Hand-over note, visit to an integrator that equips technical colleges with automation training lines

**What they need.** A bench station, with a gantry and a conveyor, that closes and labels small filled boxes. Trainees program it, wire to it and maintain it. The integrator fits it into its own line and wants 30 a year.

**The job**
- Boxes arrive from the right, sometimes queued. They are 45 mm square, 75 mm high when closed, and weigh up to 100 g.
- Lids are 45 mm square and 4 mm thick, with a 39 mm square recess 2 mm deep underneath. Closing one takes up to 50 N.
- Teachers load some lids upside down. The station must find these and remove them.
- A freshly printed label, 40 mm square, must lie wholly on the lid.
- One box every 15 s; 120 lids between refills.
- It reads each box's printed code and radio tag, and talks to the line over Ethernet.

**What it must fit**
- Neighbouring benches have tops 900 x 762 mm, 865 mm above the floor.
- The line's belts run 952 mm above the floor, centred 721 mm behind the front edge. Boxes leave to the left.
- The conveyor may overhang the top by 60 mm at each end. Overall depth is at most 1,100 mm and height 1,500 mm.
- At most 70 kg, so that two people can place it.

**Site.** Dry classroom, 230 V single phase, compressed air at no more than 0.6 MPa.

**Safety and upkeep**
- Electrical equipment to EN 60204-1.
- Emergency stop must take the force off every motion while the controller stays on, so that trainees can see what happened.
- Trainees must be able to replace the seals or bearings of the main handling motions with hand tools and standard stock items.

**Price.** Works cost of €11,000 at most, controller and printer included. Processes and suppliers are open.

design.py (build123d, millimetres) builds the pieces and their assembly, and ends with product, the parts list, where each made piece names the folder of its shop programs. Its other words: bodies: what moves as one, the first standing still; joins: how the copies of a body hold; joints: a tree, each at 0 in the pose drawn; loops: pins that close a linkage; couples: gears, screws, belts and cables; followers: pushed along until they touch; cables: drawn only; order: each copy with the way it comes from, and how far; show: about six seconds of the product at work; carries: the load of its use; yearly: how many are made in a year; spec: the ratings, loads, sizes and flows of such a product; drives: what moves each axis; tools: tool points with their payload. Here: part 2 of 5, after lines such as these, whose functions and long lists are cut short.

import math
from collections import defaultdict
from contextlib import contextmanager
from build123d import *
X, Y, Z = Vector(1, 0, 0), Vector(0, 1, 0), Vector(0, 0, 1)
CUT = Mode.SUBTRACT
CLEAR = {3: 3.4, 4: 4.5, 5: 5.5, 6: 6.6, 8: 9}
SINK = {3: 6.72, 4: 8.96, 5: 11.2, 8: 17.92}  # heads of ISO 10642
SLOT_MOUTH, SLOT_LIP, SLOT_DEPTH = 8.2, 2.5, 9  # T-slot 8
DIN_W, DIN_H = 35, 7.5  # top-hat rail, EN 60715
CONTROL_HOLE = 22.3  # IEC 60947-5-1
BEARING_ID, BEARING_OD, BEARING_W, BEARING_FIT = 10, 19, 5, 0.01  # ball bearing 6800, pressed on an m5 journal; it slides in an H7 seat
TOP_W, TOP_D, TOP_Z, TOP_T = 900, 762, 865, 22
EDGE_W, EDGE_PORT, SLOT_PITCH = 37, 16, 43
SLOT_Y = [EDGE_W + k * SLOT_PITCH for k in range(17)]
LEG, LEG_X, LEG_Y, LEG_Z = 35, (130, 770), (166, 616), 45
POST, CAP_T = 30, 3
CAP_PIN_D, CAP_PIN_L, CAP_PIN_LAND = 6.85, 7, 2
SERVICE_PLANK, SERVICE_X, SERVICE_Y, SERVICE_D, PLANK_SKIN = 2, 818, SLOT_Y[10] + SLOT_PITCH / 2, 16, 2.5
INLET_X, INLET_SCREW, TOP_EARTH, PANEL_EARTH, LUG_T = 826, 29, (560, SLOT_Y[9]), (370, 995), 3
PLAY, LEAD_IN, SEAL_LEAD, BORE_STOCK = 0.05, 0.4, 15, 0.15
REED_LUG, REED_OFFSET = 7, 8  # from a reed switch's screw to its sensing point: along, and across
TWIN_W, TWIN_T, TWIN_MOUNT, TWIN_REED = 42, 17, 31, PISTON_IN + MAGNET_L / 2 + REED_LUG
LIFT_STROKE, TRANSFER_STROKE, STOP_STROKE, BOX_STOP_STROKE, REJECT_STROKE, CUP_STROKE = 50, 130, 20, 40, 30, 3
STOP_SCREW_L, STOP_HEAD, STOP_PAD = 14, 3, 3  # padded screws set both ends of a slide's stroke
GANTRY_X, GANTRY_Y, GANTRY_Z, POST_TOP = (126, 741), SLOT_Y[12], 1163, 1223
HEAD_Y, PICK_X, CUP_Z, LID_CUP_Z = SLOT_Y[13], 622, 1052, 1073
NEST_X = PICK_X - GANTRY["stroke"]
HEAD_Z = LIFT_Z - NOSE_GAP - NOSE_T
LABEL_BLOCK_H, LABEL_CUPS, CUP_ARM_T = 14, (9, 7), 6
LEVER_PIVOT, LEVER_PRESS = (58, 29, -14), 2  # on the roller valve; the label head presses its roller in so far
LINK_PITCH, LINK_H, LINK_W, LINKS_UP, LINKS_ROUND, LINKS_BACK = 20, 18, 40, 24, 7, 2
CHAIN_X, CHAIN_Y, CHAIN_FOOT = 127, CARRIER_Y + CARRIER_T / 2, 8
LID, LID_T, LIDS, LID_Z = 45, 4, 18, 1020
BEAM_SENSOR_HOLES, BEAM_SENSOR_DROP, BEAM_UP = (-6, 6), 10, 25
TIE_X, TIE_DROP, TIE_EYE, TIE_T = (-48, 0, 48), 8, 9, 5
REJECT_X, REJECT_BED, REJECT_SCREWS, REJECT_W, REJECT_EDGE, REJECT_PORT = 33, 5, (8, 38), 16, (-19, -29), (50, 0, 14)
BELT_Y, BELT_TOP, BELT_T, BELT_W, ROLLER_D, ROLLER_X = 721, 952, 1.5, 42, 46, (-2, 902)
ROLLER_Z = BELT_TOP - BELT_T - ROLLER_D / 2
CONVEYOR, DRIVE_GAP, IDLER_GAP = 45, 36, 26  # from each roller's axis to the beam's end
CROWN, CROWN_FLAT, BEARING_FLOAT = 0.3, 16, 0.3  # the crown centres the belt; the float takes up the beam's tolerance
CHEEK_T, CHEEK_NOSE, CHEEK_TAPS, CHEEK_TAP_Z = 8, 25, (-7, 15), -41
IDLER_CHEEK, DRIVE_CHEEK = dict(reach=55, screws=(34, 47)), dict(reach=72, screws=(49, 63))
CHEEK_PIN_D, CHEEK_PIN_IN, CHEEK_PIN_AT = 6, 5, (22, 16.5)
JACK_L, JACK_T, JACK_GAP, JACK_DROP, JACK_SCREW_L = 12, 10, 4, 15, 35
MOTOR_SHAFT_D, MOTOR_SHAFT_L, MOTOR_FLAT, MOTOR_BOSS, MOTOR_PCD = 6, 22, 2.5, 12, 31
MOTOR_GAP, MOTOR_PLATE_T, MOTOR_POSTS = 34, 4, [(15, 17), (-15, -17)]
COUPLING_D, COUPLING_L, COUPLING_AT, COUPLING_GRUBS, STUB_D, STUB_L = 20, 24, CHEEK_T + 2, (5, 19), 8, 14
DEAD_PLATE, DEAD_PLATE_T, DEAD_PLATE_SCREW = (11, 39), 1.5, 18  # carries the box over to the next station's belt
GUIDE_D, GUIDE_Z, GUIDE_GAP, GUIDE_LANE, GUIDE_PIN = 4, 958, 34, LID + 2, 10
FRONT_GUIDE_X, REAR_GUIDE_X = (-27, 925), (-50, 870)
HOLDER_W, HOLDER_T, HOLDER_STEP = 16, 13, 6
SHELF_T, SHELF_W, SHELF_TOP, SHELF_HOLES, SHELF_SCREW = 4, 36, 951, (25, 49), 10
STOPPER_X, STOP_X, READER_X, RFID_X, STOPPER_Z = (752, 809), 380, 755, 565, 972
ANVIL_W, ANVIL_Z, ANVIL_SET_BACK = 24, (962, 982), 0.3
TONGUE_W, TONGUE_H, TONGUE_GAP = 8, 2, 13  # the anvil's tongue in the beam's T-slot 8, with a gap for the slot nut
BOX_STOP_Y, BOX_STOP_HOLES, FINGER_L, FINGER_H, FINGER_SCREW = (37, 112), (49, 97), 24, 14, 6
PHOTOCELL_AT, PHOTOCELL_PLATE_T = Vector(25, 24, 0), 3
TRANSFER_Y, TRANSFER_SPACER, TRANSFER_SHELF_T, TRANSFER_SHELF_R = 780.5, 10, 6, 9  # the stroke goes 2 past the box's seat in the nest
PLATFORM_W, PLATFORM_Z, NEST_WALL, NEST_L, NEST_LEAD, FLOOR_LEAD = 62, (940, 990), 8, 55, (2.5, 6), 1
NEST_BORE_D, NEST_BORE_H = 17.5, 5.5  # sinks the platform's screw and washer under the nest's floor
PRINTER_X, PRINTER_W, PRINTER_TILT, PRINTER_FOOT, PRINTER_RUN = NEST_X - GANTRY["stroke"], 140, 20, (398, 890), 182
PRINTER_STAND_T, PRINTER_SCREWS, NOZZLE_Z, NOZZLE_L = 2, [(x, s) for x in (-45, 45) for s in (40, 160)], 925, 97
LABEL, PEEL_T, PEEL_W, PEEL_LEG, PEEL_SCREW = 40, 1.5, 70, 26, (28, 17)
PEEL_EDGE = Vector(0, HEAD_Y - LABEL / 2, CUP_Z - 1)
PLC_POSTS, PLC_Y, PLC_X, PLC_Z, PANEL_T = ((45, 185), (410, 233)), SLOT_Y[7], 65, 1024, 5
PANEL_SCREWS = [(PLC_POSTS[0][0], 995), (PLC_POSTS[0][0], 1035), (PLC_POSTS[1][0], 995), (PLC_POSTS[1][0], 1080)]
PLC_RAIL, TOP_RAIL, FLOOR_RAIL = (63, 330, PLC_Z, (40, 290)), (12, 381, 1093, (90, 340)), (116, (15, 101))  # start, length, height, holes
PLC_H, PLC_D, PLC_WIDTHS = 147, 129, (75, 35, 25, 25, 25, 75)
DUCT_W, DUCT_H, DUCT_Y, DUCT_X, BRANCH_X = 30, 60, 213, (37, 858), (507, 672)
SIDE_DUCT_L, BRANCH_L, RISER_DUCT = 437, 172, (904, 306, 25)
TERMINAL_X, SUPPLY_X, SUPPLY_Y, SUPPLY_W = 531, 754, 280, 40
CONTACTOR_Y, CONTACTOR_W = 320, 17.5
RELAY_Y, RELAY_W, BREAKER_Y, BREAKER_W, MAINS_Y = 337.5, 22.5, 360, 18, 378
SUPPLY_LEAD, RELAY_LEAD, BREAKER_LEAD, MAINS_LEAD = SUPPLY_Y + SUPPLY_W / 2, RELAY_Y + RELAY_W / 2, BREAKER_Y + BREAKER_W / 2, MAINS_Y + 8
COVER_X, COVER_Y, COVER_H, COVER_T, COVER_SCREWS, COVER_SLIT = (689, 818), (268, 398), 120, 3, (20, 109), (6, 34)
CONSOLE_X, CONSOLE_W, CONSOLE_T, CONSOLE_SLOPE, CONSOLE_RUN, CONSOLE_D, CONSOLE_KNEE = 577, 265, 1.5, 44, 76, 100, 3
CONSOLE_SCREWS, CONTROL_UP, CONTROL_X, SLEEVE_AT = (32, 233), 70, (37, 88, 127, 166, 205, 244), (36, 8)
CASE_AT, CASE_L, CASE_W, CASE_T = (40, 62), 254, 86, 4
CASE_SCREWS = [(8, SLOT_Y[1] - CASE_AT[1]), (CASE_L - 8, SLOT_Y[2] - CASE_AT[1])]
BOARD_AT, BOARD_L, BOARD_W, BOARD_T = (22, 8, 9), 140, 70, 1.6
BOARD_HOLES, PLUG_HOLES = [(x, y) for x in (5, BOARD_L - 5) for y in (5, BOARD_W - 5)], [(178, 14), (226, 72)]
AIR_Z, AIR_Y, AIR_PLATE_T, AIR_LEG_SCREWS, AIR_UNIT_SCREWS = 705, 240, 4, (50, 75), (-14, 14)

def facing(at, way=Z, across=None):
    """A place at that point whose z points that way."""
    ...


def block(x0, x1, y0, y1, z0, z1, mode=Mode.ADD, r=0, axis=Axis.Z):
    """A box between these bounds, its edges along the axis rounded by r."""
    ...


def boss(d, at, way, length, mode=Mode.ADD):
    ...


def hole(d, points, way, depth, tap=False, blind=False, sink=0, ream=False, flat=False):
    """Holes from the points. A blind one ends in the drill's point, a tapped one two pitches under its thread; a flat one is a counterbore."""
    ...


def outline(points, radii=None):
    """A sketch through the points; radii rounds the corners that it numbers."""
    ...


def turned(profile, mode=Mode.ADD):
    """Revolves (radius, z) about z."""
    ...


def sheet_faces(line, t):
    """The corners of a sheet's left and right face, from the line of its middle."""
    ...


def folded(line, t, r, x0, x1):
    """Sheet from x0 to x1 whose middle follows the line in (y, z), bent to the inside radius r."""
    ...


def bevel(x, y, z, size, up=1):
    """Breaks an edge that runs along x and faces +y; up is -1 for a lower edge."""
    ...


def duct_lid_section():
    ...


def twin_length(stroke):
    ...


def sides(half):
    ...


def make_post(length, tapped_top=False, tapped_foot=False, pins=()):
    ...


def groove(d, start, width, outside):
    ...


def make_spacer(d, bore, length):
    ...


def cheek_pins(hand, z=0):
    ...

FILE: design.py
def make_cheek(hand, size, posts=()):
    """Carries a roller's bearing in the face z = 0, and slides in the beam's slot. The seat and the blind dowel holes are cut in one set-up."""
    with BuildPart() as cheek:
        block(-hand * size["reach"], hand * CHEEK_NOSE, TOP_Z - ROLLER_Z, CONVEYOR / 2, 0, CHEEK_T, r=3)
        hole(BEARING_OD, [(0, 0, 0)], Z, BEARING_W + BEARING_FLOAT, flat=True, ream=True, sink=BEARING_OD + 2 * LEAD_IN)
        hole(15, [(0, 0, 0)], Z, CHEEK_T)
        hole(CHEEK_PIN_D - 0.2, cheek_pins(hand), Z, CHEEK_PIN_IN + 1, flat=True)
        hole(CHEEK_PIN_D, cheek_pins(hand), Z, CHEEK_PIN_IN + 0.5, flat=True, ream=True, sink=CHEEK_PIN_D + 2 * LEAD_IN)
        hole(CLEAR[5], [(-hand * x, 0, CHEEK_T) for x in size["screws"]], -Z, CHEEK_T, sink=SINK[5])
        hole(4, [(hand * x, CHEEK_TAP_Z, CHEEK_T) for x in CHEEK_TAPS] + [(x, y, CHEEK_T) for x, y in posts], -Z, CHEEK_T, tap=True)
        if size is DRIVE_CHEEK:
            hole(3, [(hand * DEAD_PLATE_SCREW, CONVEYOR / 2, CHEEK_T / 2)], -Y, 8, tap=True, blind=True)
    return cheek.part


def make_right_cheek():
    return make_cheek(1, IDLER_CHEEK)


def make_left_cheek():
    return make_cheek(-1, IDLER_CHEEK)


def make_drive_cheek():
    return make_cheek(1, DRIVE_CHEEK)


def make_motor_cheek():
    return make_cheek(-1, DRIVE_CHEEK, MOTOR_POSTS)


def make_jack_block():
    with BuildPart() as jack:
        block(*sides(JACK_L / 2), -JACK_DROP - 7, 8, 0, JACK_T, r=1)
        hole(CLEAR[5], [(0, 0, JACK_T)], -Z, JACK_T)
        hole(4, [(JACK_L / 2, -JACK_DROP, JACK_T / 2)], -X, JACK_L, tap=True)
    return jack.part


MOTOR_SPACER = (8, CLEAR[4], MOTOR_GAP)


def make_motor_spacer():
    return make_spacer(*MOTOR_SPACER)


def make_motor_plate():
    """Centres the motor by its boss, and comes off with it from outside."""
    with BuildPart() as plate:
        block(-26, 26, -23, 23, 0, MOTOR_PLATE_T, r=4)
        hole(MOTOR_BOSS, [(0, 0, MOTOR_PLATE_T)], -Z, MOTOR_PLATE_T, ream=True, sink=MOTOR_BOSS + 2 * LEAD_IN)
        hole(CLEAR[3], [(x, 0, 0) for x in sides(MOTOR_PCD / 2)], Z, MOTOR_PLATE_T)
        hole(CLEAR[4], [(x, y, 0) for x, y in MOTOR_POSTS], Z, MOTOR_PLATE_T)
    return plate.part


DEAD_PLATE_HOLES = [(-DEAD_PLATE_SCREW, y, DEAD_PLATE_T) for y in sides((CONVEYOR + CHEEK_T) / 2)]


def make_dead_plate():
    """Lies on the drive cheeks, 0.5 below the belt's top."""
    with BuildPart() as plate:
        block(-DEAD_PLATE[1], -DEAD_PLATE[0], *sides(CONVEYOR / 2 + CHEEK_T + 1), 0, DEAD_PLATE_T, r=2)
        hole(CLEAR[3], DEAD_PLATE_HOLES, -Z, DEAD_PLATE_T)
    return plate.part


ROLLER_END, JOURNAL, STUB, RIM = CONVEYOR / 2 + BEARING_W, BEARING_ID + BEARING_FIT, STUB_D - 0.02, ROLLER_D / 2 - CROWN
ROLLER_HALF = [(JOURNAL / 2 - 0.5, ROLLER_END), (JOURNAL / 2, ROLLER_END - 0.5), (JOURNAL / 2, CONVEYOR / 2), (6, CONVEYOR / 2),
    (6, CONVEYOR / 2 - 1), (RIM - 0.5, CONVEYOR / 2 - 1), (RIM, CONVEYOR / 2 - 1.5), (ROLLER_D / 2, CROWN_FLAT / 2)]
DRIVEN_HALF = [(STUB / 2 - 0.5, ROLLER_END + STUB_L), (STUB / 2, ROLLER_END + STUB_L - 0.5), (STUB / 2, ROLLER_END), *ROLLER_HALF]
GRUB_SEAT = 2.65  # from the axis to the set screw's tip, in its dimple


def make_roller(front):
    with BuildPart() as roller:
        turned([(0, front[0][1]), *front, *[(r, -z) for r, z in ROLLER_HALF[::-1]], (0, -ROLLER_END)])
        if front is DRIVEN_HALF:
            hole(4.2, [(0, STUB_D / 2, CONVEYOR / 2 + COUPLING_AT + COUPLING_GRUBS[0])], -Y, 1, blind=True)
    return roller.part


def make_drive_roller():
    return make_roller(DRIVEN_HALF)


def make_idler_roller():
    return make_roller(ROLLER_HALF)


GUIDE_UP = GUIDE_Z - ROLLER_Z
HOLDER_TOP = Vector(0, GUIDE_UP + 8, -(HOLDER_T + HOLDER_STEP) / 2)
HOLDER_POCKET = (sides(HOLDER_W / 2 + 5), (CONVEYOR / 2 - 2, HOLDER_TOP.Y + 5), -HOLDER_STEP)


def make_guide_holder():
    """z = 0 lies on the beam. Above the belt it steps back behind the guide, whose pin slides in it to set the lane's width."""
    across, up, floor = HOLDER_POCKET
    with BuildPart() as holder:
        block(*sides(HOLDER_W / 2), -9, HOLDER_TOP.Y, -HOLDER_T, 0, r=1.5)
        block(*across, *up, floor, 0, CUT)
        hole(CLEAR[5], [(0, 0, 0)], -Z, HOLDER_T)
        hole(GUIDE_D + 0.2, [(0, GUIDE_UP, floor)], -Z, HOLDER_T - HOLDER_STEP)
        hole(3, [HOLDER_TOP], -Y, 8, tap=True)
    return holder.part


ANVIL_Y, ANVIL_FACE = [z - ROLLER_Z for z in ANVIL_Z], (GUIDE_LANE - CONVEYOR) / 2 + ANVIL_SET_BACK
ANVIL_POCKETS = [  # x, y and floor: below, above and through the tongue; the step behind the guide; the face that backs the box
    (sides(ANVIL_W / 2 + 5), (-14, -TONGUE_W / 2), 0),
    (sides(ANVIL_W / 2 + 5), (TONGUE_W / 2, CONVEYOR / 2), 0),
    (sides(TONGUE_GAP / 2), sides(TONGUE_W), 0),
    (sides(ANVIL_W / 2 + 5), (HOLDER_POCKET[1][0], ANVIL_Y[0]), -HOLDER_STEP),
    (sides(ANVIL_W / 2 + 5), (GUIDE_UP, ANVIL_Y[1] + 5), -ANVIL_FACE),
]


def make_clamp_anvil():
    """z = 0 lies on the beam, and a tongue in the slot keeps it from turning. It reaches round the guide, and backs the box above and below the stopper's pin."""
    with BuildPart() as anvil:
        block(*sides(ANVIL_W / 2), -9, ANVIL_Y[1], -HOLDER_T, 0, r=1.5)
        block(*sides(ANVIL_W / 2), *sides(TONGUE_W / 2), 0, TONGUE_H)
        chamfer(anvil.edges().group_by(Axis.Z)[-1], LEAD_IN)
        for across, up, floor in ANVIL_POCKETS:
            block(*across, *up, floor, TONGUE_H, CUT)
        hole(CLEAR[5], [(0, 0, 0)], -Z, HOLDER_T)
    return anvil.part


def make_stop_finger():
    """z = 0 lies on the box stop's plate; its long side holds the box in line with the nest."""
    with BuildPart() as finger:
        block(-13, NEST_X - STOP_X - LID / 2, *sides(FINGER_H / 2), 0, FINGER_L, r=2)
        hole(CLEAR[3], [(x, 0, FINGER_L) for x in sides(FINGER_SCREW)], -Z, FINGER_L, sink=SINK[3])
    return finger.part


PHOTOCELL_HOLES = [PHOTOCELL_AT.Y + y for y in SHELF_HOLES]


def make_photocell_plate():
    with BuildPart() as plate:
        block(-8, PHOTOCELL_AT.X + 7, PHOTOCELL_HOLES[0] - 8, PHOTOCELL_HOLES[1] + 8, 0, PHOTOCELL_PLATE_T, r=3)
        hole(CLEAR[4], [(x, y, 0) for x in (0, PHOTOCELL_AT.X) for y in PHOTOCELL_HOLES], Z, PHOTOCELL_PLATE_T)
    return plate.part


def make_guide_pin():
    with BuildPart() as pin:
        boss(GUIDE_D, (0, 0, 0), Z, GUIDE_PIN)
    return pin.part


GUIDE_RUNS = {"Rear guide": REAR_GUIDE_X, "Entry guide": (NEST_X + GUIDE_GAP, FRONT_GUIDE_X[1]), "Exit guide": (FRONT_GUIDE_X[0], NEST_X - GUIDE_GAP)}


def make_guide(name):
    with BuildPart() as guide:
        boss(GUIDE_D, (0, 0, 0), Z, GUIDE_RUNS[name][1] - GUIDE_RUNS[name][0])
    return guide.part


def make_rear_guide():
    return make_guide("Rear guide")


def make_entry_guide():
    return make_guide("Entry guide")


def make_exit_guide():
    return make_guide("Exit guide")


def shelf_line(reach, face, t=SHELF_T, heel=9):
    """An angle whose upright leg lies on y = 0 and ends heel past its screws, and whose flat leg has its outer face at that level."""
    level = face - math.copysign(t / 2, face)
    return [(t / 2, math.copysign(heel, -face)), (t / 2, level), (reach, level)]


SHELF_LEVEL, STAND_HOLE = SHELF_TOP - ROLLER_Z, BELT_Y - CONVEYOR / 2 - SLOT_Y[15]
TRANSFER_HOLES = [TRANSFER_Y - BELT_Y - CONVEYOR / 2 + y for y in (TWIN_MOUNT, twin_length(TRANSFER_STROKE) - TWIN_MOUNT)]
SENSOR_SHELF_LINE, TRANSFER_SHELF_LINE = shelf_line(60, SHELF_LEVEL), shelf_line(TRANSFER_HOLES[1] + 10, SHELF_LEVEL, TRANSFER_SHELF_T, 20)
STOP_SHELF_LINE = shelf_line(BOX_STOP_HOLES[1] + 11, SHELF_LEVEL)
CONVEYOR_STAND_LINE, LINK_PLATE_LINE, LINK_PLATE_X = shelf_line(26, TOP_Z - ROLLER_Z), shelf_line(80, 19), (-33, 17)


def make_shelf(line, holes, d, t=SHELF_T, r=SHELF_T, wide=SHELF_W):
    with BuildPart() as shelf:
        folded(line, t, r, *sides(wide / 2))
        hole(CLEAR[5], [(x, 0, 0) for x in sides(SHELF_SCREW)], Y, t)
        hole(d, [(x, y, line[1][1] - t / 2) for x, y in holes], Z, t)
    return shelf.part


def make_sensor_shelf():
    return make_shelf(SENSOR_SHELF_LINE, [(0, y) for y in SHELF_HOLES], CLEAR[4])


def make_stop_shelf():
    return make_shelf(STOP_SHELF_LINE, [(0, y) for y in BOX_STOP_HOLES], CLEAR[4])


def make_transfer_shelf():
    return make_shelf(TRANSFER_SHELF_LINE, [(0, y) for y in TRANSFER_HOLES], CLEAR[4], TRANSFER_SHELF_T, TRANSFER_SHELF_R, TWIN_W)


def make_conveyor_stand():
    return make_shelf(CONVEYOR_STAND_LINE, [(x, STAND_HOLE) for x in sides(SHELF_SCREW)], CLEAR[5])


def make_link_plate():
    """Bolts this conveyor to the next station's."""
    with BuildPart() as plate:
        folded(LINK_PLATE_LINE, SHELF_T, SHELF_T, *LINK_PLATE_X)
        hole(CLEAR[4], [(-x, 0, 0) for x in CHEEK_TAPS], Y, SHELF_T)
        hole(CLEAR[5], [(x, y, LINK_PLATE_LINE[1][1] - SHELF_T / 2) for x in (-22, 6) for y in (22, 45, 68)], Z, SHELF_T)
    return plate.part


def make_platform_post():
    return make_post(PLATFORM_Z[0] - TOP_Z, tapped_top=True)


PLATFORM_Y = (-LID / 2 - NEST_WALL, BELT_Y - CONVEYOR / 2 - HEAD_Y)
NEST_ROOM, NEST_MOUTH = PLATFORM_W / 2 - NEST_WALL, PLATFORM_Y[0] + NEST_L
PLATFORM_POCKETS = [
    (sides(NEST_ROOM), (-NEST_ROOM, PLATFORM_Y[1] + 10), 0),
    (sides(PLATFORM_W / 2 + 10), (NEST_MOUTH, PLATFORM_Y[1] + 10), 0),
]
NEST_FLARE = [(NEST_ROOM, NEST_MOUTH - NEST_LEAD[1]), (NEST_ROOM + NEST_LEAD[0], NEST_MOUTH)]


def make_platform():
    """A floor level with the belt, and a nest whose round corners centre the box under the heads. Its end on the conveyor keeps it square."""
    with BuildPart() as platform:
        block(*sides(PLATFORM_W / 2), *PLATFORM_Y, *[z - BELT_TOP for z in PLATFORM_Z], r=2)
        for x, y, floor in PLATFORM_POCKETS:
            block(*x, *y, floor, PLATFORM_Z[1] - BELT_TOP, CUT, r=5.5)
        extrude(outline(NEST_FLARE + [(-x, y) for x, y in NEST_FLARE[::-1]]), PLATFORM_Z[1] - BELT_TOP, mode=CUT)
        bevel(sides(PLATFORM_W / 2), PLATFORM_Y[1], 0, FLOOR_LEAD)
        hole(CLEAR[8], [(0, 0, 0)], -Z, BELT_TOP - PLATFORM_Z[0])
        hole(NEST_BORE_D, [(0, 0, 0)], -Z, NEST_BORE_H, flat=True)
    return platform.part


# ---------------------------------------------------------------- stands, covers and the board

PRINTER_BED = Pos(0, *PRINTER_FOOT) * Rot(PRINTER_TILT, 0, 0) * Pos(0, 0, PRINTER_STAND_T / 2)
PRINTER_BACK, PRINTER_SOLE = PRINTER_FOOT[0] + PRINTER_RUN, TOP_Z + PRINTER_STAND_T / 2
PRINTER_ORIGIN = Pos(0, PRINTER_FOOT[0], TOP_Z)
PRINTER_STAND_LINE = [(y - PRINTER_FOOT[0], z - TOP_Z) for y, z in (
    (SLOT_Y[7] - 10, PRINTER_SOLE), (PRINTER_FOOT[0], PRINTER_SOLE), PRINTER_FOOT,
    (PRINTER_BACK, PRINTER_FOOT[1] + PRINTER_RUN * math.tan(math.radians(PRINTER_TILT))), (PRINTER_BACK, PRINTER_SOLE), (SLOT_Y[13] + 10,
        PRINTER_SOLE))]
PRINTER_FEET = [(x, SLOT_Y[k]) for x in sides(50) for k in (7, 13)]


def make_printer_stand():
    bed = PRINTER_ORIGIN.inverse() * PRINTER_BED
    with BuildPart() as stand:
        folded(PRINTER_STAND_LINE, PRINTER_STAND_T, PRINTER_STAND_T, *sides(PRINTER_W / 2 - 5))
        hole(CLEAR[5], [(x, y - PRINTER_FOOT[0], 0) for x, y in PRINTER_FEET], Z, PRINTER_STAND_T)
        hole(CLEAR[4], [(bed * Pos(x, s, 0)).position for x, s in PRINTER_SCREWS], -bed.z_axis.direction, PRINTER_STAND_T)
        hole(CLEAR[5], [(0, PRINTER_RUN - PRINTER_STAND_T / 2, NOZZLE_Z - TOP_Z)], Y, PRINTER_STAND_T)
    return stand.part


PRINTER_SIDE = [(10, 0), (186, 0), (202, 48), (207, 100), (192, 121), (85, 148), (40, 138), (10, 90)]
FACE_FOOT, FACE_TOP = ((PRINTER_BED * Pos(0, *p)).position - PEEL_EDGE for p in PRINTER_SIDE[2:4])
FACE_UP = (FACE_TOP - FACE_FOOT).normalized()
FACE_OUT = FACE_UP.cross(X)
PEEL_FOOT = FACE_FOOT + FACE_OUT * (PEEL_T / 2)
PEEL_HEEL = PEEL_FOOT - FACE_UP * ((PEEL_FOOT.Z + PEEL_T / 2) / FACE_UP.Z)
PEEL_LINE = [(p.Y, p.Z) for p in (PEEL_HEEL - FACE_UP * PEEL_LEG, PEEL_HEEL, Z * (-PEEL_T / 2))]
PEEL_HOLES = [PEEL_HEEL + X * x - FACE_UP * PEEL_SCREW[1] + FACE_OUT * (PEEL_T / 2) for x in sides(PEEL_SCREW[0])]


def make_peel_plate():
    """Its origin is on the peel edge; its leg lies on the printer's face."""
    with BuildPart() as plate:
        folded(PEEL_LINE, PEEL_T, PEEL_T, *sides(PEEL_W / 2))
        hole(CLEAR[4], PEEL_HOLES, -FACE_OUT, PEEL_T)
    return plate.part


def make_short_controller_post():
    return make_post(PLC_POSTS[0][1])


def make_tall_controller_post():
    return make_post(PLC_POSTS[1][1])


def make_controller_panel():
    """Its origin is on the controller's rail, at the bench's left edge; y is up."""
    left, right = PLC_POSTS[0][0] - POST / 2, PLC_POSTS[1][0] + POST / 2
    with BuildPart() as panel:
        extrude(outline([(left, -40), (right, -40), (right, 72), (right - POST, 72), (right - POST, 82), (85, 82), (85, 24), (left, 24)],
            {0: 3, 1: 3, 6: 3, 7: 3}), PANEL_T)
        hole(CLEAR[5], [(x, z - PLC_Z, PANEL_T) for x, z in PANEL_SCREWS], -Z, PANEL_T)
        hole(4, [(start + x, z - PLC_Z, PANEL_T) for start, _, z, holes in (PLC_RAIL, TOP_RAIL) for x in holes], -Z, PANEL_T, tap=True)
        hole(5, [(PANEL_EARTH[0], PANEL_EARTH[1] - PLC_Z, PANEL_T)], -Z, PANEL_T, tap=True)
    return panel.part


CONSOLE_H = CONSOLE_KNEE + CONSOLE_RUN * math.tan(math.radians(CONSOLE_SLOPE))
CONSOLE_LINE = [(-CONSOLE_T / 2, 2 - TOP_T), (-CONSOLE_T / 2, CONSOLE_KNEE), (CONSOLE_RUN - CONSOLE_T / 2, CONSOLE_H), (CONSOLE_D, CONSOLE_H),
    (CONSOLE_D, 0)]
CONTROLS = [Pos(x, *CONSOLE_LINE[1]) * Rot(CONSOLE_SLOPE, 0, 0) * Pos(0, CONTROL_UP, CONSOLE_T / 2) for x in CONTROL_X]


def make_console():
    with BuildPart() as console:
        folded(CONSOLE_LINE, CONSOLE_T, CONSOLE_T, 0, CONSOLE_W)
        hole(CLEAR[5], [(x, 0, -TOP_T / 2) for x in CONSOLE_SCREWS], -Y, CONSOLE_T)
        hole(CONTROL_HOLE, [at.position for at in CONTROLS], -CONTROLS[0].z_axis.direction, CONSOLE_T)
    return console.part


def make_console_end():
    """Fits inside the console, with y up; the sleeve passes under its arch."""
    with BuildPart() as end:
        with BuildSketch():
            add(outline([(0, 0), *sheet_faces(CONSOLE_LINE, CONSOLE_T)[1][1:]], {k: CONSOLE_T for k in (1, 2, 3)}))
            with Locations((SLEEVE_AT[0], 0)):
                SlotCenterToCenter(2 * SLEEVE_AT[1], 13, rotation=90, mode=CUT)
        extrude(amount=CONSOLE_T)
    return end.part


COVER_LINE = [(y - COVER_Y[0], z) for y, z in (
    (SLOT_Y[5] - 10, COVER_T / 2), (COVER_Y[0], COVER_T / 2), (COVER_Y[0], COVER_H), (COVER_Y[1], COVER_H), (COVER_Y[1],
        COVER_T / 2), (SLOT_Y[9] + 10, COVER_T / 2))]
COVER_FEET = [(x, SLOT_Y[k] - COVER_Y[0]) for x in COVER_SCREWS for k in (5, 9)]


def make_supply_cover():
    with BuildPart() as cover:
        folded(COVER_LINE, COVER_T, COVER_T, 0, COVER_X[1] - COVER_X[0])
        hole(CLEAR[5], [(x, y, 0) for x, y in COVER_FEET], Z, COVER_T)
    return cover.part


def make_cover_end():
    """Fits inside the cover, with y up. Its slits drop over the leads; they and the vents are too narrow for a finger."""
    inside = [(y, z if z > COVER_T else 0) for y, z in sheet_faces(COVER_LINE, COVER_T)[1][1:5]]
    with BuildPart() as end:
        with BuildSketch():
            add(outline(inside, {1: COVER_T, 2: COVER_T}))
            with Locations(*[(y - COVER_Y[0], 0) for y in (SUPPLY_LEAD, RELAY_LEAD, BREAKER_LEAD, MAINS_LEAD)]):
                SlotOverall(2 * COVER_SLIT[1], COVER_SLIT[0], rotation=90, mode=CUT)
            with Locations(((COVER_Y[1] - COVER_Y[0]) / 2, COVER_H - 25)), GridLocations(10, 0, 10, 1):
                SlotOverall(24, COVER_T, rotation=90, mode=CUT)
        extrude(amount=COVER_T)
    return end.part


def make_air_unit_plate():
    """Its origin is on the leg's slot, level with the air line; y is up."""
    far = AIR_Y - LEG_Y[0]
    with BuildPart() as plate:
        extrude(outline([(-15, -15), (far + 24, -15), (far + 24, 15), (15, 45), (15, 85), (-15, 85)], {k: 3 for k in range(6)}), AIR_PLATE_T)
        hole(CLEAR[5], [(0, y, AIR_PLATE_T) for y in AIR_LEG_SCREWS], -Z, AIR_PLATE_T)
        hole(CLEAR[4], [(far + x, 0, AIR_PLATE_T) for x in AIR_UNIT_SCREWS], -Z, AIR_PLATE_T)
    return plate.part


DUCT_LIDS = {"Front duct lid": DUCT_X[1] - DUCT_X[0], "Side duct lid": SIDE_DUCT_L, "Branch duct lid": BRANCH_L, "Post duct lid": RISER_DUCT[1]}


def mitre(length, end):
    """Cuts a duct or its lid at 45 degrees: end is 1 for its far end, and -1 for its near one."""
    if end:
        split(bisect_by=Plane((0, 0, length / 2 + end * (length - DUCT_W) / 2), z_dir=(-1, 0, -end)))


def make_duct_lid(name, mitred=0):
    with BuildPart() as lid:
        extrude(duct_lid_section(), DUCT_LIDS[name])
        mitre(DUCT_LIDS[name], mitred)
    return lid.part


def make_front_duct_lid():
    return make_duct_lid("Front duct lid", 1)


def make_side_duct_lid():
    return make_duct_lid("Side duct lid", -1)


def make_branch_duct_lid():
    return make_duct_lid("Branch duct lid")


def make_post_duct_lid():
    return make_duct_lid("Post duct lid")


BOARD_SCREWS = [(BOARD_AT[0] + x, BOARD_AT[1] + y) for x, y in BOARD_HOLES]
BOARD_TOP, CASE_H = BOARD_AT[2] + BOARD_T, 36


def make_interface_base():
    with BuildPart() as base:
        block(0, CASE_L, 0, CASE_W, 0, CASE_T, r=5)
        for x, y in BOARD_SCREWS + PLUG_HOLES:
            boss(7, (x, y, 0), Z, BOARD_AT[2])
        for y in (19, BOARD_W - 12):  # ribs under the terminals
            block(BOARD_AT[0] + 40, BOARD_AT[0] + 100, BOARD_AT[1] + y, BOARD_AT[1] + y + 2, 0, BOARD_AT[2])
        hole(2.3, [(x, y, 0) for x, y in BOARD_SCREWS + PLUG_HOLES], Z, BOARD_AT[2])
        hole(CLEAR[5], [(x, y, 0) for x, y in CASE_SCREWS], Z, CASE_T)
    return base.part

def make_interface_cover():
    x0, x1, y0, y1 = BOARD_AT[0] - 4, BOARD_AT[0] + BOARD_L + 4, BOARD_AT[1] - 4, BOARD_AT[1] + BOARD_W + 4
    with BuildPart() as cover:
        block(x0, x1, y0, y1, CASE_T, CASE_H, r=4)
        chamfer(cover.edges().group_by(Axis.Z)[-1], 1.5)
        block(x0 + 2.5, x1 - 2.5, y0 + 2.5, y1 - 2.5, CASE_T, CASE_H - 2.5, CUT, r=1.5)
        for x, y in BOARD_SCREWS:
            boss(7, (x, y, BOARD_TOP), Z, 2)
            boss(9, (x, y, BOARD_TOP + 2), Z, CASE_H - BOARD_TOP - 4)
        hole(6.2, [(x, y, CASE_H) for x, y in BOARD_SCREWS], -Z, CASE_H - BOARD_TOP - 4, flat=True)
        hole(CLEAR[3], [(x, y, BOARD_TOP) for x, y in BOARD_SCREWS], Z, 4)
        block(x0 + 15, x1 - 15, y0, y0 + 19, CASE_T, CASE_H, CUT)  # the field terminals stand out here
        block(x0 + 16, x1 - 16, y1 - 3, y1, CASE_T, BOARD_TOP + 12, CUT)  # leads to the duct
        block(x1 - 3, x1, CASE_W / 2 - 10, CASE_W / 2 + 10, CASE_T, BOARD_TOP + 12, CUT)  # lead to the harness plug
        block(x0 + 12, x1 - 12, y1 - 30, y1 - 14, CASE_H - 0.6, CASE_H, CUT)  # recess for the legend strip
    return cover.part


def make_relay_board():
    with BuildPart() as board:
        block(0, BOARD_L, 0, BOARD_W, 0, BOARD_T)
        hole(3.2, [(x, y, 0) for x, y in BOARD_HOLES], Z, BOARD_T)
    return board.part


# ---------------------------------------------------------------- standard parts

HEADS = {  # thread: head diameter, head height, key
    "Cap screw": {3: (5.5, 3, 2.5), 4: (7, 4, 3), 5: (8.5, 5, 4), 6: (10, 6, 5)},
    "Button screw": {4: (7.6, 2.2, 2.5), 5: (9.5, 2.75, 3), 6: (10.5, 3.3, 4), 8: (14, 4.4, 5)},
    "Countersunk screw": {3: (SINK[3], 0, 2), 4: (SINK[4], 0, 2.5), 5: (SINK[5], 0, 3), 8: (SINK[8], 0, 5)},
    "Set screw": {3: (3, 0, 1.5), 4: (4, 0, 2), 5: (5, 0, 2.5)},
}
STANDARDS = {"Cap screw": "ISO4762", "Button screw": "ISO7380", "Countersunk screw": "ISO10642", "Set screw": "ISO4026"}


def screw_sizes(name):
    kind, size = name.split(" M")
    return kind, *map(int, size.split("x"))


def make_screw(name):
    kind, d, length = screw_sizes(name)
    across, high, key = HEADS[kind][d]
    head = {
        "Cap screw": [(d / 2, 0), (across / 2, 0), (across / 2, 0.9 * high), (across / 2 - 0.1 * high, high)],
        "Button screw": [(d / 2, 0), (across / 2, 0), (across / 2, 0.15 * high), (0.38 * across, 0.65 * high), (0.22 * across, high)],
        "Countersunk screw": [(d / 2, (d - across) / 2), (across / 2, 0)],
        "Set screw": [(d / 2, 0)],
    }[kind]
    with BuildPart() as screw:
        turned([(0, -length), (0.38 * d, -length), (d / 2, 0.12 * d - length), *head, (0, high)])
        with BuildSketch(Plane.XY.offset(high)):
            RegularPolygon(key / 2, 6, major_radius=False)
        extrude(amount=-0.45 * d, mode=CUT)
    return screw.part


def make_tapping_screw():
    with BuildPart() as screw:
        turned([(0, -13), (0.6, -13), (1.45, -11.5), (1.45, 0), (2.8, 0), (2.8, 1.4), (1.8, 2.2), (0, 2.2)])
        for turn in (0, 90):
            with Locations(Pos(0, 0, 2.2) * Rot(0, 0, turn)):
                Box(3, 0.7, 2.6, mode=CUT)
    return screw.part


def make_nut(d, flats, high):
    with BuildPart() as nut:
        with BuildSketch():
            RegularPolygon(flats / 2, 6, major_radius=False)
            Circle(d / 2, mode=CUT)
        extrude(amount=high)
    return nut.part


def make_ring(bore, d, high):
    with BuildPart() as ring:
        boss(d, (0, 0, 0), Z, high)
        if bore:
            boss(bore, (0, 0, 0), Z, high, CUT)
    return ring.part


def make_split_ring(bore, d, high):
    """A wear ring opens at its split to go over the piston; a bumper's split lets the air behind the piston that lies on it."""
    with BuildPart() as ring:
        add(make_ring(bore, d, high))
        block(0, d, -0.5, 0.5, 0, high, CUT)
    return ring.part


def make_stop_screw():
    with BuildPart() as screw:
        with BuildSketch():
            RegularPolygon(4, 6, major_radius=False)
        extrude(amount=STOP_HEAD)
        boss(5, (0, 0, 0), -Z, STOP_SCREW_L)
    return screw.part


def make_o_ring(bore, cord):
    with BuildPart() as ring:
        Torus((bore + cord) / 2, cord / 2)
    return ring.part


def make_slot_nut(d):
    """z = 0 is the profile's face; the slot runs along x. Its spring ball bears on the slot's floor, so that it stays where it is set."""
    with BuildPart() as nut:
        block(-6, 6, -5.8, 5.8, -7, -SLOT_LIP)
        block(-6, 6, -3.9, 3.9, -SLOT_LIP, -1)
        with Locations((4.5, 0, 1.4 - SLOT_DEPTH)):
            Sphere(1.4)
        boss(d, (0, 0, 0), -Z, 7, CUT)
    return nut.part


# ---------------------------------------------------------------- bought units


def make_foot():
    with BuildPart() as foot:
        turned([(0, 0), (37.5, 0), (37.5, 5), (30, 11), (14, 20), (0, 20)])
        hole(9, [(x, 0, 0) for x in sides(26)], Z, 20)
    return foot.part


def make_foot_stud():
    with BuildPart() as stud:
        with BuildSketch(Plane.XY.offset(20)):
            RegularPolygon(7, 6, major_radius=False)
        extrude(amount=7)
        boss(10, (0, 0, 27), Z, 45)
    return stud.part


def make_end_cap(bays):
    """One round pin sets the cap. A second is relieved like a diamond pin: it keeps the cap from turning, and gives way to the bores' pitch."""
    pins = [(k - (bays - 1) / 2) * POST for k in range(bays)]
    with BuildPart() as cap:
        block(*sides(bays * POST / 2), *sides(POST / 2), 0, CAP_T, r=3)
        for x in pins:
            boss(CAP_PIN_D, (x, 0, 0), -Z, CAP_PIN_L)
        for x in pins[1:]:
            for side in (-1, 1):
                block(x + side * CAP_PIN_LAND / 2, x + side * CAP_PIN_D, *sides(CAP_PIN_D), -CAP_PIN_L, 0, CUT)
    return cap.part


MOUTHS = (7.5, 16.5)


def make_flow_regulator(mouths=1):
    """An M5 elbow with a needle, and one or two mouths for 4 tube."""
    top = MOUTHS[mouths - 1] + 5.5
    with BuildPart() as elbow:
        turned([(0, -4), (2.5, -4), (2.5, 0), (4.4, 0), (4.4, top), (1.5, top), (1.5, top + 3), (3, top + 3), (3, top + 6), (0, top + 6)])
        for z in MOUTHS[:mouths]:
            boss(8, (0, 0, z), X, 14)
            boss(4, (14, 0, z), -X, 8, CUT)
            boss(2, (0, 0, z), X, 6, CUT)
        boss(2, (0, 0, -4), Z, top - 1, CUT)
    return elbow.part


def make_tube_fitting():
    with BuildPart() as fitting:
        turned([(1, -4), (2.5, -4), (2.5, 0), (4, 0), (4, 10), (2, 10), (2, 3), (1, 3)])
    return fitting.part


def make_reed_switch():
    with BuildPart() as switch:
        block(-REED_LUG - 11, 11 - REED_LUG, REED_OFFSET - 2.2, REED_OFFSET + 2.2, 0, 5, r=1, axis=Axis.X)
        block(-3.2, 3.2, -2.8, REED_OFFSET, 0, 3)
        hole(CLEAR[3], [(0, 0, 0)], Z, 3)
    return switch.part


def make_cup(d, length):
    """A rubber cup on an M5 stem, whose shoulder is at z = 0. The stem telescopes, and is drawn in one piece"""
    with BuildPart() as cup:
        turned([(1, -4), (2.5, -4), (2.5, 0), (3.5, 0), (3.5, 4), (2.5, 4), (2.5, length - 6), (3.2, length - 6), (3.2, length - 3),
            (d / 2, length - 0.5), (d / 2, length), (d / 2 - 0.8, length), (1, length - 2)])
    return cup.part


def make_box_cup():
    """Its vacuum comes in at the side."""
    with BuildPart() as cup:
        add(make_cup(14, 22))
        boss(2, (0, 0, -4), Z, 4)
        boss(4, (0, 2, 2.5), Y, 7)
        boss(2, (0, 0, 2.5), Y, 9, CUT)
    return cup.part


LID_CUP_DROP, CUP_HOLDER_L = HEAD_Z - CUP_ARM_T - LID_CUP_Z, 11


def make_cup_holder():
    """Screws into its arm from below; the buffer spring is inside."""
    with BuildPart() as holder:
        turned([(2.05, -3), (5.5, -3), (5.5, 0), (4, 0), (4, CUP_HOLDER_L), (2.05, CUP_HOLDER_L)])
    return holder.part


LID_CUP_TOP, BARB_END = CUP_HOLDER_L + 4, Vector(-8, 0, 2.5)


def make_lid_cup():
    with BuildPart() as cup:
        turned([(1, 2 - LID_CUP_DROP), (7, -LID_CUP_DROP), (8, -LID_CUP_DROP), (8, 0.5 - LID_CUP_DROP), (3.5, 4 - LID_CUP_DROP),
            (3.5, -3 - CUP_STROKE), (2, -3 - CUP_STROKE), (2, CUP_HOLDER_L), (3.5, CUP_HOLDER_L), (3.5, LID_CUP_TOP), (1, LID_CUP_TOP)])
        hole(3, [(0, 0, LID_CUP_TOP)], -Z, 4, tap=True)
    return cup.part


def make_barb_elbow():
    with BuildPart() as elbow:
        turned([(0, -3), (1.5, -3), (1.5, 0), (2.4, 0), (2.4, 4.5), (0, 4.5)])
        boss(3, BARB_END, X, 7)
        boss(1.6, BARB_END, X, 8, CUT)
        boss(1.6, (0, 0, -3), Z, 6.5, CUT)
    return elbow.part


def make_chain_link(foot=0):
    """Pins at x = LINK_PITCH snap into the next link's eyes. An end link has a foot on the side that foot names."""
    half, r = LINK_W / 2, LINK_H / 2
    with BuildPart() as link:
        for side in (-1, 1):
            boss(LINK_H, (0, side * half, 0), Y * -side, 2)
            block(0, LINK_PITCH / 2, side * half, side * (half - 2), -r, r)
            boss(LINK_H, (LINK_PITCH, side * (half - 2.2), 0), Y * -side, 2)
            block(LINK_PITCH / 2, LINK_PITCH, side * (half - 2.2), side * (half - 4.2), -r, r)
            block(r + 0.4, LINK_PITCH - r - 0.4, side * half, side * (half - 4.2), -r, r)
            boss(5, (LINK_PITCH, side * (half - 2.2), 0), Y * side, 2)
            if side != -foot:
                slat = 5 if side > 0 else 2  # narrow inside the bend
                block(LINK_PITCH / 2 - slat, LINK_PITCH / 2 + slat, *sides(half - 4.4), side * r, side * (r - 1.5))
                block(r + 0.4, LINK_PITCH / 2 + slat, *sides(half - 4), side * r, side * (r - 1.5))
        boss(5.2, (0, -half, 0), Y, LINK_W, CUT)
        if foot:
            block(LINK_PITCH / 2 - 6, LINK_PITCH / 2 + 6, *sides(half - 4.4), foot * (r - 1.5), foot * (r + CHAIN_FOOT))
            hole(CLEAR[4], [(LINK_PITCH / 2, 0, foot * (r - 1.5))], Z * foot, CHAIN_FOOT + 1.5)
    return link.part


def make_lid():
    with BuildPart() as lid:
        block(*sides(LID / 2), *sides(LID / 2), 0, LID_T, r=4)
        chamfer(lid.edges().group_by(Axis.Z)[0], 1.2)
        block(*sides(LID / 2 - 3), *sides(LID / 2 - 3), 0, 2, CUT)
    return lid.part


def make_beam_sensor():
    with BuildPart() as sensor:
        block(-10, 10, -4, 32, 0, 11, r=1.5)
        hole(CLEAR[3], [(x, 0, 0) for x in BEAM_SENSOR_HOLES], Z, 11)
        boss(6, (0, BEAM_UP, 0), Z, 1, CUT)
    return sensor.part


def make_tie_mount():
    """With its cable tie; y is up."""
    with BuildPart() as mount:
        block(-4.5, 4.5, -5.5, 5, 0, TIE_T, r=2)
        block(-1.25, 1.25, -TIE_EYE - 2.5, -5, 0, TIE_T, r=2, axis=Axis.X)
        boss(3, (-2, -TIE_EYE, TIE_T / 2), X, 4, CUT)
        hole(CLEAR[3], [(0, 0, TIE_T)], -Z, TIE_T, sink=SINK[3])
    return mount.part


def make_reject_cylinder():
    with BuildPart() as body:
        block(0, 56, *sides(REJECT_W / 2), 0, 14, r=1.5, axis=Axis.X)
        boss(3.05, (0, 0, REJECT_BED + 2), X, 44, CUT)
        hole(3, [(x, 0, 0) for x in REJECT_SCREWS], Z, 5, tap=True)
        hole(5, [REJECT_PORT], -Z, 5, tap=True)
    return body.part


def make_reject_rod():
    with BuildPart() as rod:
        boss(3, (-6, 0, REJECT_BED + 2), X, 50)
        block(-9, -5, -7, 7, REJECT_BED + 0.5, REJECT_BED + 3.5)
    return rod.part


STOPPER_AXIS, STOPPER_H, STOPPER_Y = STOPPER_Z - SHELF_TOP, 34, (17, 72)
STOPPER_PORTS, BOX_STOP_PORTS = [(13, y, 16) for y in (27, 62)], [(-13, y, 15) for y in (47, 102)]
BOX_STOP_REED, BOX_STOP_NOSE, BOX_STOP_RODS = (0, 102, STOPPER_H), BOX_STOP_Y[0] - 10, sides(6)


def on_shelf(holes=SHELF_HOLES):
    """The two tapped holes of a unit that stands on a shelf."""
    hole(4, [(0, y, 0) for y in holes], Z, 9, tap=True)


def stopper_case(front, rear, rods):
    block(-13, 13, front, rear, 0, STOPPER_H, r=2, axis=Axis.Y)
    for x in rods:
        boss(6.05, (x, front, STOPPER_AXIS), Y, rear - front - 10, CUT)
    for x in sides(7):
        block(x - 1.5, x + 1.5, front, rear, STOPPER_H - 2.5, STOPPER_H, CUT)  # grooves for switches


def make_stopper_cylinder():
    with BuildPart() as body:
        stopper_case(*STOPPER_Y, [0])
        on_shelf()
        hole(5, STOPPER_PORTS, -X, 5, tap=True)
    return body.part


def make_stopper_rod():
    with BuildPart() as rod:
        boss(6, (0, 9, STOPPER_AXIS), Y, 53)
        boss(9, (0, 9, STOPPER_AXIS), Y, 6)
    return rod.part


def make_box_stop_cylinder():
    with BuildPart() as body:
        stopper_case(*BOX_STOP_Y, BOX_STOP_RODS)
        on_shelf(BOX_STOP_HOLES)
        hole(5, BOX_STOP_PORTS, X, 5, tap=True)
        hole(4, [(0, y, STOPPER_H) for y in PHOTOCELL_HOLES], -Z, 9, tap=True)
        hole(3, [BOX_STOP_REED], -Z, 7, tap=True)
    return body.part


FINGER_TAPS = [(x, BOX_STOP_NOSE, STOPPER_AXIS) for x in sides(FINGER_SCREW)]


def make_box_stop_rod():
    """The piston rod and the guide rod, with the plate that ties them."""
    with BuildPart() as rod:
        block(-13, 13, BOX_STOP_NOSE, BOX_STOP_NOSE + 8, STOPPER_AXIS - 8, STOPPER_AXIS + 8, r=2, axis=Axis.Y)
        for x in BOX_STOP_RODS:
            boss(6, (x, BOX_STOP_NOSE, STOPPER_AXIS), Y, BOX_STOP_Y[1] - BOX_STOP_Y[0])
        hole(3, FINGER_TAPS, Y, 7, tap=True)
    return rod.part


def make_code_reader():
    with BuildPart() as reader:
        block(-20, 20, 14, 56, 0, 24, r=3)
        block(-15, 15, 14, 15, 11, 21, CUT)  # the window
        on_shelf()
    return reader.part


def make_rfid_head():
    with BuildPart() as head:
        with Locations((0, sum(SHELF_HOLES) / 2, 0)):
            Cylinder(25, 46, align=(Align.CENTER, Align.CENTER, Align.MIN))
        fillet(head.edges().sort_by(Axis.Z)[-1], 4)
        on_shelf()
    return head.part


def make_photocell():
    with BuildPart() as cell:
        block(-6, 6, 18, 54, 0, 24, r=1.5)
        boss(8, (0, 18, 17), -Y, 2)
        on_shelf()
    return cell.part


def make_belt():
    with BuildPart() as belt:
        with BuildSketch():
            SlotCenterToCenter(ROLLER_X[1] - ROLLER_X[0], ROLLER_D + 2 * BELT_T)
            SlotCenterToCenter(ROLLER_X[1] - ROLLER_X[0], ROLLER_D, mode=CUT)
        extrude(amount=BELT_W / 2, both=True)
    return belt.part


def make_belt_motor():
    with BuildPart() as motor:
        pilot = (MOTOR_BOSS - PLAY) / 2
        turned([(3.05, -3), (pilot, -3), (pilot, 0), (18.5, 0), (18.5, 27), (17, 27), (17, 82), (6, 82), (6, 85), (0, 85), (0, 10), (3.05, 10)])
        hole(3, [(x, 0, 0) for x in sides(MOTOR_PCD / 2)], Z, 6, tap=True)
    return motor.part


def make_motor_shaft():
    with BuildPart() as shaft:
        boss(MOTOR_SHAFT_D, (0, 0, 10), -Z, MOTOR_SHAFT_L + 10)
        block(-3, 3, MOTOR_FLAT, 3, -MOTOR_SHAFT_L, -8, CUT)
    return shaft.part


def make_coupling():
    """Two hubs, and the disc that slides between them, drawn in one piece"""
    with BuildPart() as coupling:
        boss(COUPLING_D, (0, 0, 0), Z, COUPLING_L)
        groove(COUPLING_D - 1, 9.5, 5, COUPLING_D + 1)
        boss(STUB_D, (0, 0, 0), Z, 9.5, CUT)
        boss(MOTOR_SHAFT_D, (0, 0, COUPLING_L), -Z, 10.5, CUT)
        hole(4, [(0, COUPLING_D / 2, z) for z in COUPLING_GRUBS], -Y, COUPLING_D / 2, tap=True)
    return coupling.part


ROLL_AT, ROLL_D, ROLL_W = (115, 126), 70, LABEL + 4
PEEL_IN_PRINTER = PRINTER_BED.inverse() * Pos(PEEL_EDGE)
PEEL_TAPS = [(PEEL_IN_PRINTER * facing(p - FACE_OUT * PEEL_T, -FACE_OUT)).z_axis for p in PEEL_HOLES]


def make_printer():
    """Stands on its base, with the label slot toward +y and the roll's well open."""
    with BuildPart() as printer:
        extrude(Plane.YZ * outline(PRINTER_SIDE, {k: 10 for k in range(2, 8)}), PRINTER_W / 2, both=True)
        block(*sides(PRINTER_W / 2 - 8), 50, 168, 105, 160, CUT, r=8)
        extrude(Plane.YZ.offset(-PRINTER_W / 2) * outline([(40, 130), (190, 115), (150, 172), (72, 168)], {2: 10, 3: 10}),
            8)  # the left cheek stands higher
        for x in (-ROLL_W / 2 - 5, ROLL_W / 2 + 1):
            boss(84, (x, ROLL_AT[0] + 10, ROLL_AT[1] - 8), X, 4)  # roll holders
        boss(ROLL_D, (-ROLL_W / 2 - 1, *ROLL_AT), X, ROLL_W + 2, CUT)
        block(-32, 32, 190, 210, 56, 60, CUT)  # the backing goes back in here
        with Locations(PEEL_IN_PRINTER):
            block(*sides(ROLL_W / 2 + 3), -30, 0, 0, 2.5, CUT)  # the web comes out here
        hole(4, [tap.position for tap in PEEL_TAPS], PEEL_TAPS[0].direction, 8, tap=True)
        for x in sides(PRINTER_W / 2):
            block(x - 1, x + 1, 0, 210, 62, 63.5, CUT)  # seam of the case
        hole(4, [(x, s, 0) for x, s in PRINTER_SCREWS], Z, 10, tap=True)
    return printer.part


NOZZLE_PORT = Vector(0, 24, 0)


def make_nozzle():
    """Its M5 inlet takes the regulator that sets the jet"""
    with BuildPart() as nozzle:
        boss(5, (0, -10, 0), Y, 10)
        block(-5, 5, 0, NOZZLE_PORT.Y, -5, 5, r=1.5, axis=Axis.Y)
        boss(4, (0, HEAD_Y - PRINTER_BACK - PRINTER_STAND_T / 2, 0), Z, NOZZLE_L)
        boss(2, (0, HEAD_Y - PRINTER_BACK - PRINTER_STAND_T / 2, 0), Z, NOZZLE_L, CUT)
        hole(5, [NOZZLE_PORT], -Y, 5, tap=True)
        hole(2.5, [NOZZLE_PORT], -Y, 11)
    return nozzle.part


def make_roller_valve():
    """On the left post's back. It blows the jet while the label head waits, raised, over the printer."""
    x, y, z = LEVER_PIVOT
    with BuildPart() as valve:
        block(-10, 12, 0, 4, -18, 18)
        block(12, 52, 0, y + 9, -15, 15, r=1.5, axis=Axis.Y)
        block(52, x + 3, y - 3, y, z - 3, z + 3)
        hole(CLEAR[5], [(0, 0, z) for z in sides(10)], Y, 4)
    return valve.part


def make_valve_lever():
    x, y, z = LEVER_PIVOT
    roller = PRINTER_X - TWIN_W / 2 - GANTRY_X[0] + LEVER_PRESS - 5
    with BuildPart() as lever:
        block(x - 1.5, x + 1.5, y, y + 7, z - 2, 3)
        block(x, roller, y + 2, y + 5, -3, 3)
        boss(10, (roller, y, 0), Y, 7)
    return lever.part


def make_din_rail(length, holes, thread, slotted=False):
    side = [(13.5, 0), (13.5, DIN_H - 1), (DIN_W / 2, DIN_H - 1), (DIN_W / 2, DIN_H), (12.5, DIN_H), (12.5, 1)]
    with BuildPart() as rail:
        extrude(Plane.YZ * outline(side + [(-y, z) for y, z in side[::-1]]), length)
        hole(CLEAR[thread], [(x, 0, 0) for x in holes], Z, 1)
        if slotted:
            with BuildSketch(), Locations(*[(x, 0) for x in range(holes[0] % 25, length - 10, 25)]):
                SlotOverall(18, CLEAR[thread])
            extrude(amount=1, mode=CUT)
    return rail.part


def din_unit(wide, high, deep, r=0):
    """A case on a top-hat rail, with the two catches that snap behind the rail's flanges."""
    block(0, wide, *sides(high / 2), DIN_H, DIN_H + deep, r=r, axis=Axis.X)
    catch = [(DIN_W / 2, DIN_H), (19, DIN_H), (19, 3.5), (DIN_W / 2 + 0.3, 3.5), (DIN_W / 2 - 0.5, DIN_H - 1), (DIN_W / 2, DIN_H - 1)]
    for side in (-1, 1):
        extrude(Plane.YZ.offset(2) * outline([(side * y, z) for y, z in catch]), wide - 4)


PLC_FACE = DIN_H + PLC_D


def make_plc_module(wide):
    with BuildPart() as module:
        din_unit(wide - 0.4, PLC_H, PLC_D, r=2)
        for side in (-1, 1):
            for z in (18, 78):
                for k in range(wide // 8):
                    block(3 + 8 * k, 6 + 8 * k, side * (PLC_H / 2 - 2), side * PLC_H / 2, z, z + 48, CUT)  # vents
    return module.part


def make_cpu():
    with BuildPart() as cpu:
        add(make_plc_module(PLC_WIDTHS[1]))
        for x, y in ((17, -8), (8, -16), (26, -16), (17, -24), (8, -38), (26, -38)):
            block(x - 3, x + 3, y - 2.5, y + 2.5, PLC_FACE, PLC_FACE + 1)  # keys
    return cpu.part


def make_pane(x0, x1, y0, y1):
    with BuildPart() as pane:
        block(x0, x1, y0, y1, PLC_FACE, PLC_FACE + 1)
    return pane.part


def make_network_switch():
    with BuildPart() as switch:
        din_unit(32, 108, 114, r=1)
        for y in (28, -2, -32):
            block(9, 23, y - 8, y + 8, DIN_H + 102, DIN_H + 114, CUT)  # RJ45 sockets
    return switch.part


def make_terminals(count, pitch=6, clamps=(13,)):
    with BuildPart() as strip:
        din_unit(pitch * count, 66, 34)
        for side in (-1, 1):
            block(0, pitch * count, side * 20, side * 33, DIN_H + 22, DIN_H + 34, CUT)
        for k in range(1, count):
            block(pitch * k - 0.4, pitch * k + 0.4, -33, 33, DIN_H + 18, DIN_H + 34, CUT)
        hole(pitch / 2 + 0.5, [(pitch * (k + 0.5), y, DIN_H + 34) for k in range(count) for out in clamps for y in sides(out)], -Z, 6)
    return strip.part


SUPPLY_H, CONTACTOR_H, RELAY_H, BREAKER_H = 96, 84, 96, 82


def make_power_supply():
    with BuildPart() as supply:
        din_unit(SUPPLY_W, SUPPLY_H, 100, r=3)
        for side in (-1, 1):
            for k in range(8):
                block(6, SUPPLY_W - 6, side * (SUPPLY_H / 2 - 1), side * SUPPLY_H / 2, 30 + 8 * k, 34 + 8 * k, CUT)  # vents
    return supply.part


def make_safety_relay():
    with BuildPart() as relay:
        din_unit(RELAY_W, RELAY_H, 88, r=1)
        for side in (-1, 1):
            block(0, RELAY_W, side * 24, side * RELAY_H / 2, DIN_H + 70, DIN_H + 88, CUT)
        hole(3.5, [(RELAY_W / 2 + 5 * k - 7.5, y, DIN_H + 70) for k in range(4) for y in (-41, -31, 31, 41)], -Z, 6)  # its terminals
    return relay.part


def make_contactor():
    with BuildPart() as contactor:
        din_unit(CONTACTOR_W, CONTACTOR_H, 36, r=1)
        block(0, CONTACTOR_W, -22.5, 22.5, DIN_H + 36, DIN_H + 52)
        hole(3.5, [(CONTACTOR_W / 2 + x, y, DIN_H + 36) for x in sides(4) for y in sides(34)], -Z, 6)  # its terminals
    return contactor.part


def make_circuit_breaker():
    with BuildPart() as breaker:
        din_unit(BREAKER_W, BREAKER_H, 44, r=1)
        block(0, BREAKER_W, -22.5, 22.5, DIN_H + 44, DIN_H + 68)
        block(4, BREAKER_W - 4, 2, 9, DIN_H + 68, DIN_H + 76)  # its lever
    return breaker.part


def make_duct(length, high, holes, gates=(), mitred=0):
    """Lies along z, open toward +y. gates: fingers that are broken out, as side, place and width."""
    side = [(DUCT_W / 2, 0), (DUCT_W / 2, high - 6.2), (13.1, high - 6.2), (13.1, high - 4.5), (13.7, high - 4.5), (13.7, high - 3.6),
        (12.9, high - 1.5), (11.6, high - 1.5), (11.6, high - 7.7), (13.3, high - 7.7), (13.3, 2)]
    with BuildPart() as duct:
        extrude(outline(side + [(-x, y) for x, y in side[::-1]]), length)
        with Locations(*[(0, high / 2 - 1, z) for z in range(8, int(length) - 8, 10)]):
            Box(DUCT_W, high - 18, 4.4, mode=CUT)
        for side, z, wide in gates:
            block(0, side * DUCT_W / 2, 4, high - 9, z - wide / 2, z + wide / 2, CUT)
        hole(CLEAR[5], [(x, 0, z) for x, z in holes], Y, 2)
        mitre(length, mitred)
    return duct.part


def make_socket_box():
    with BuildPart() as box:
        block(-38, 38, -58, 58, 0, 40, r=6)
        chamfer(box.edges().group_by(Axis.Z)[-1], 3)
        boss(39, (0, -8, 40), -Z, 17, CUT)  # CEE 7/3 socket
        hole(CLEAR[5], [(0, y, 0) for y in sides(SLOT_PITCH)], Z, 4)
        hole(11, [(0, y, 40) for y in sides(SLOT_PITCH)], -Z, 36, flat=True)
    return box.part


INLET_GLAND = Vector(0, -38, -21)


def make_mains_inlet():
    """Hangs under z = 0, with its inlet toward +y and its cord gland toward -y."""
    with BuildPart() as inlet:
        block(-22, 22, -23, 37, -38, 0, r=3)
        block(*sides(INLET_SCREW + 6), -7, 7, -4, 0)
        block(-12.3, 12.3, 20, 37, -21.3, -5, CUT, r=2, axis=Axis.Y)  # IEC 60320 C14
        block(-13, 13, 36, 37, -34, -25, CUT)  # the fuse's drawer
        block(22, 25, 4, 25, -27, -12, r=1, axis=Axis.X)  # the switch's rocker
        boss(15, INLET_GLAND, Y, 15)
        boss(5, INLET_GLAND, Y, 8, CUT)
        hole(CLEAR[5], [(x, 0, 0) for x in sides(INLET_SCREW)], -Z, 4)
    return inlet.part


def make_grommet():
    r = SERVICE_D / 2
    with BuildPart() as grommet:
        turned([(6, 1.5), (r + 2.5, 1.5), (r + 2.5, 0), (r, 0), (r, -PLANK_SKIN), (r + 1, -PLANK_SKIN), (r - 1, -PLANK_SKIN - 2),
            (6, -PLANK_SKIN - 2)])
    return grommet.part


CORD_CLAMP = Vector(12, 0, 24)


def make_cord_clamp():
    with BuildPart() as clamp:
        block(-6, CORD_CLAMP.X + 5, -6, 6, 0, 4, r=2)
        block(CORD_CLAMP.X - 5, CORD_CLAMP.X + 5, 0, 6, 1, CORD_CLAMP.Z + 5, r=2, axis=Axis.Y)
        boss(5, CORD_CLAMP, Y, 6, CUT)
        hole(CLEAR[5], [(0, 0, 0)], Z, 4)
    return clamp.part


def make_earth_lug():
    """With the toothed washer that bites through the anodising."""
    with BuildPart() as lug:
        boss(11, (0, 0, 0), Z, LUG_T)
        block(0, 10, -2, 2, 1, LUG_T)
        boss(5, (8, 0, LUG_T), X, 10)
        hole(5.3, [(0, 0, 0)], Z, LUG_T)
    return lug.part


def make_mains_plug():
    with BuildPart() as plug:
        turned([(0, 0), (19.5, 0), (19.5, 22), (17, 27), (10, 36), (9, 58), (5, 62), (4, 76), (0, 76)])
    return plug.part


MANIFOLD_L, VALVES = 156, 12


def make_manifold():
    with BuildPart() as manifold:
        block(0, MANIFOLD_L, -27, 29, 0, 4)
        block(13, MANIFOLD_L - 13, -27, 29, 4, 18)
        hole(CLEAR[5], [(x, 0, 0) for x in (6.5, MANIFOLD_L - 6.5)], Z, 4)
        hole(4, [(20 + 10.5 * k, 29, z) for k in range(VALVES) for z in (6, 13)], -Y, 8)  # push-in outlets
    return manifold.part


def make_valve(coils=1):
    with BuildPart() as valve:
        block(-5, 5, -27, 29, 0, 18)
        for front, rear in ((-27, -8), (10, 29))[:coils]:
            block(-5, 5, front, rear, 18, 24)
        boss(4, (0, 4, 18), Z, 1.5)  # manual override
    return valve.part


SANDWICH_H, DUMP_L, DUMP_LUG, DUMP_PORT = 12, 86, 14, 12


def make_sandwich_regulator():
    with BuildPart() as regulator:
        block(-5, 5, -27, 29, 0, SANDWICH_H)
        boss(8, (0, -27, SANDWICH_H / 2), -Y, 14)  # its lockable knob
    return regulator.part
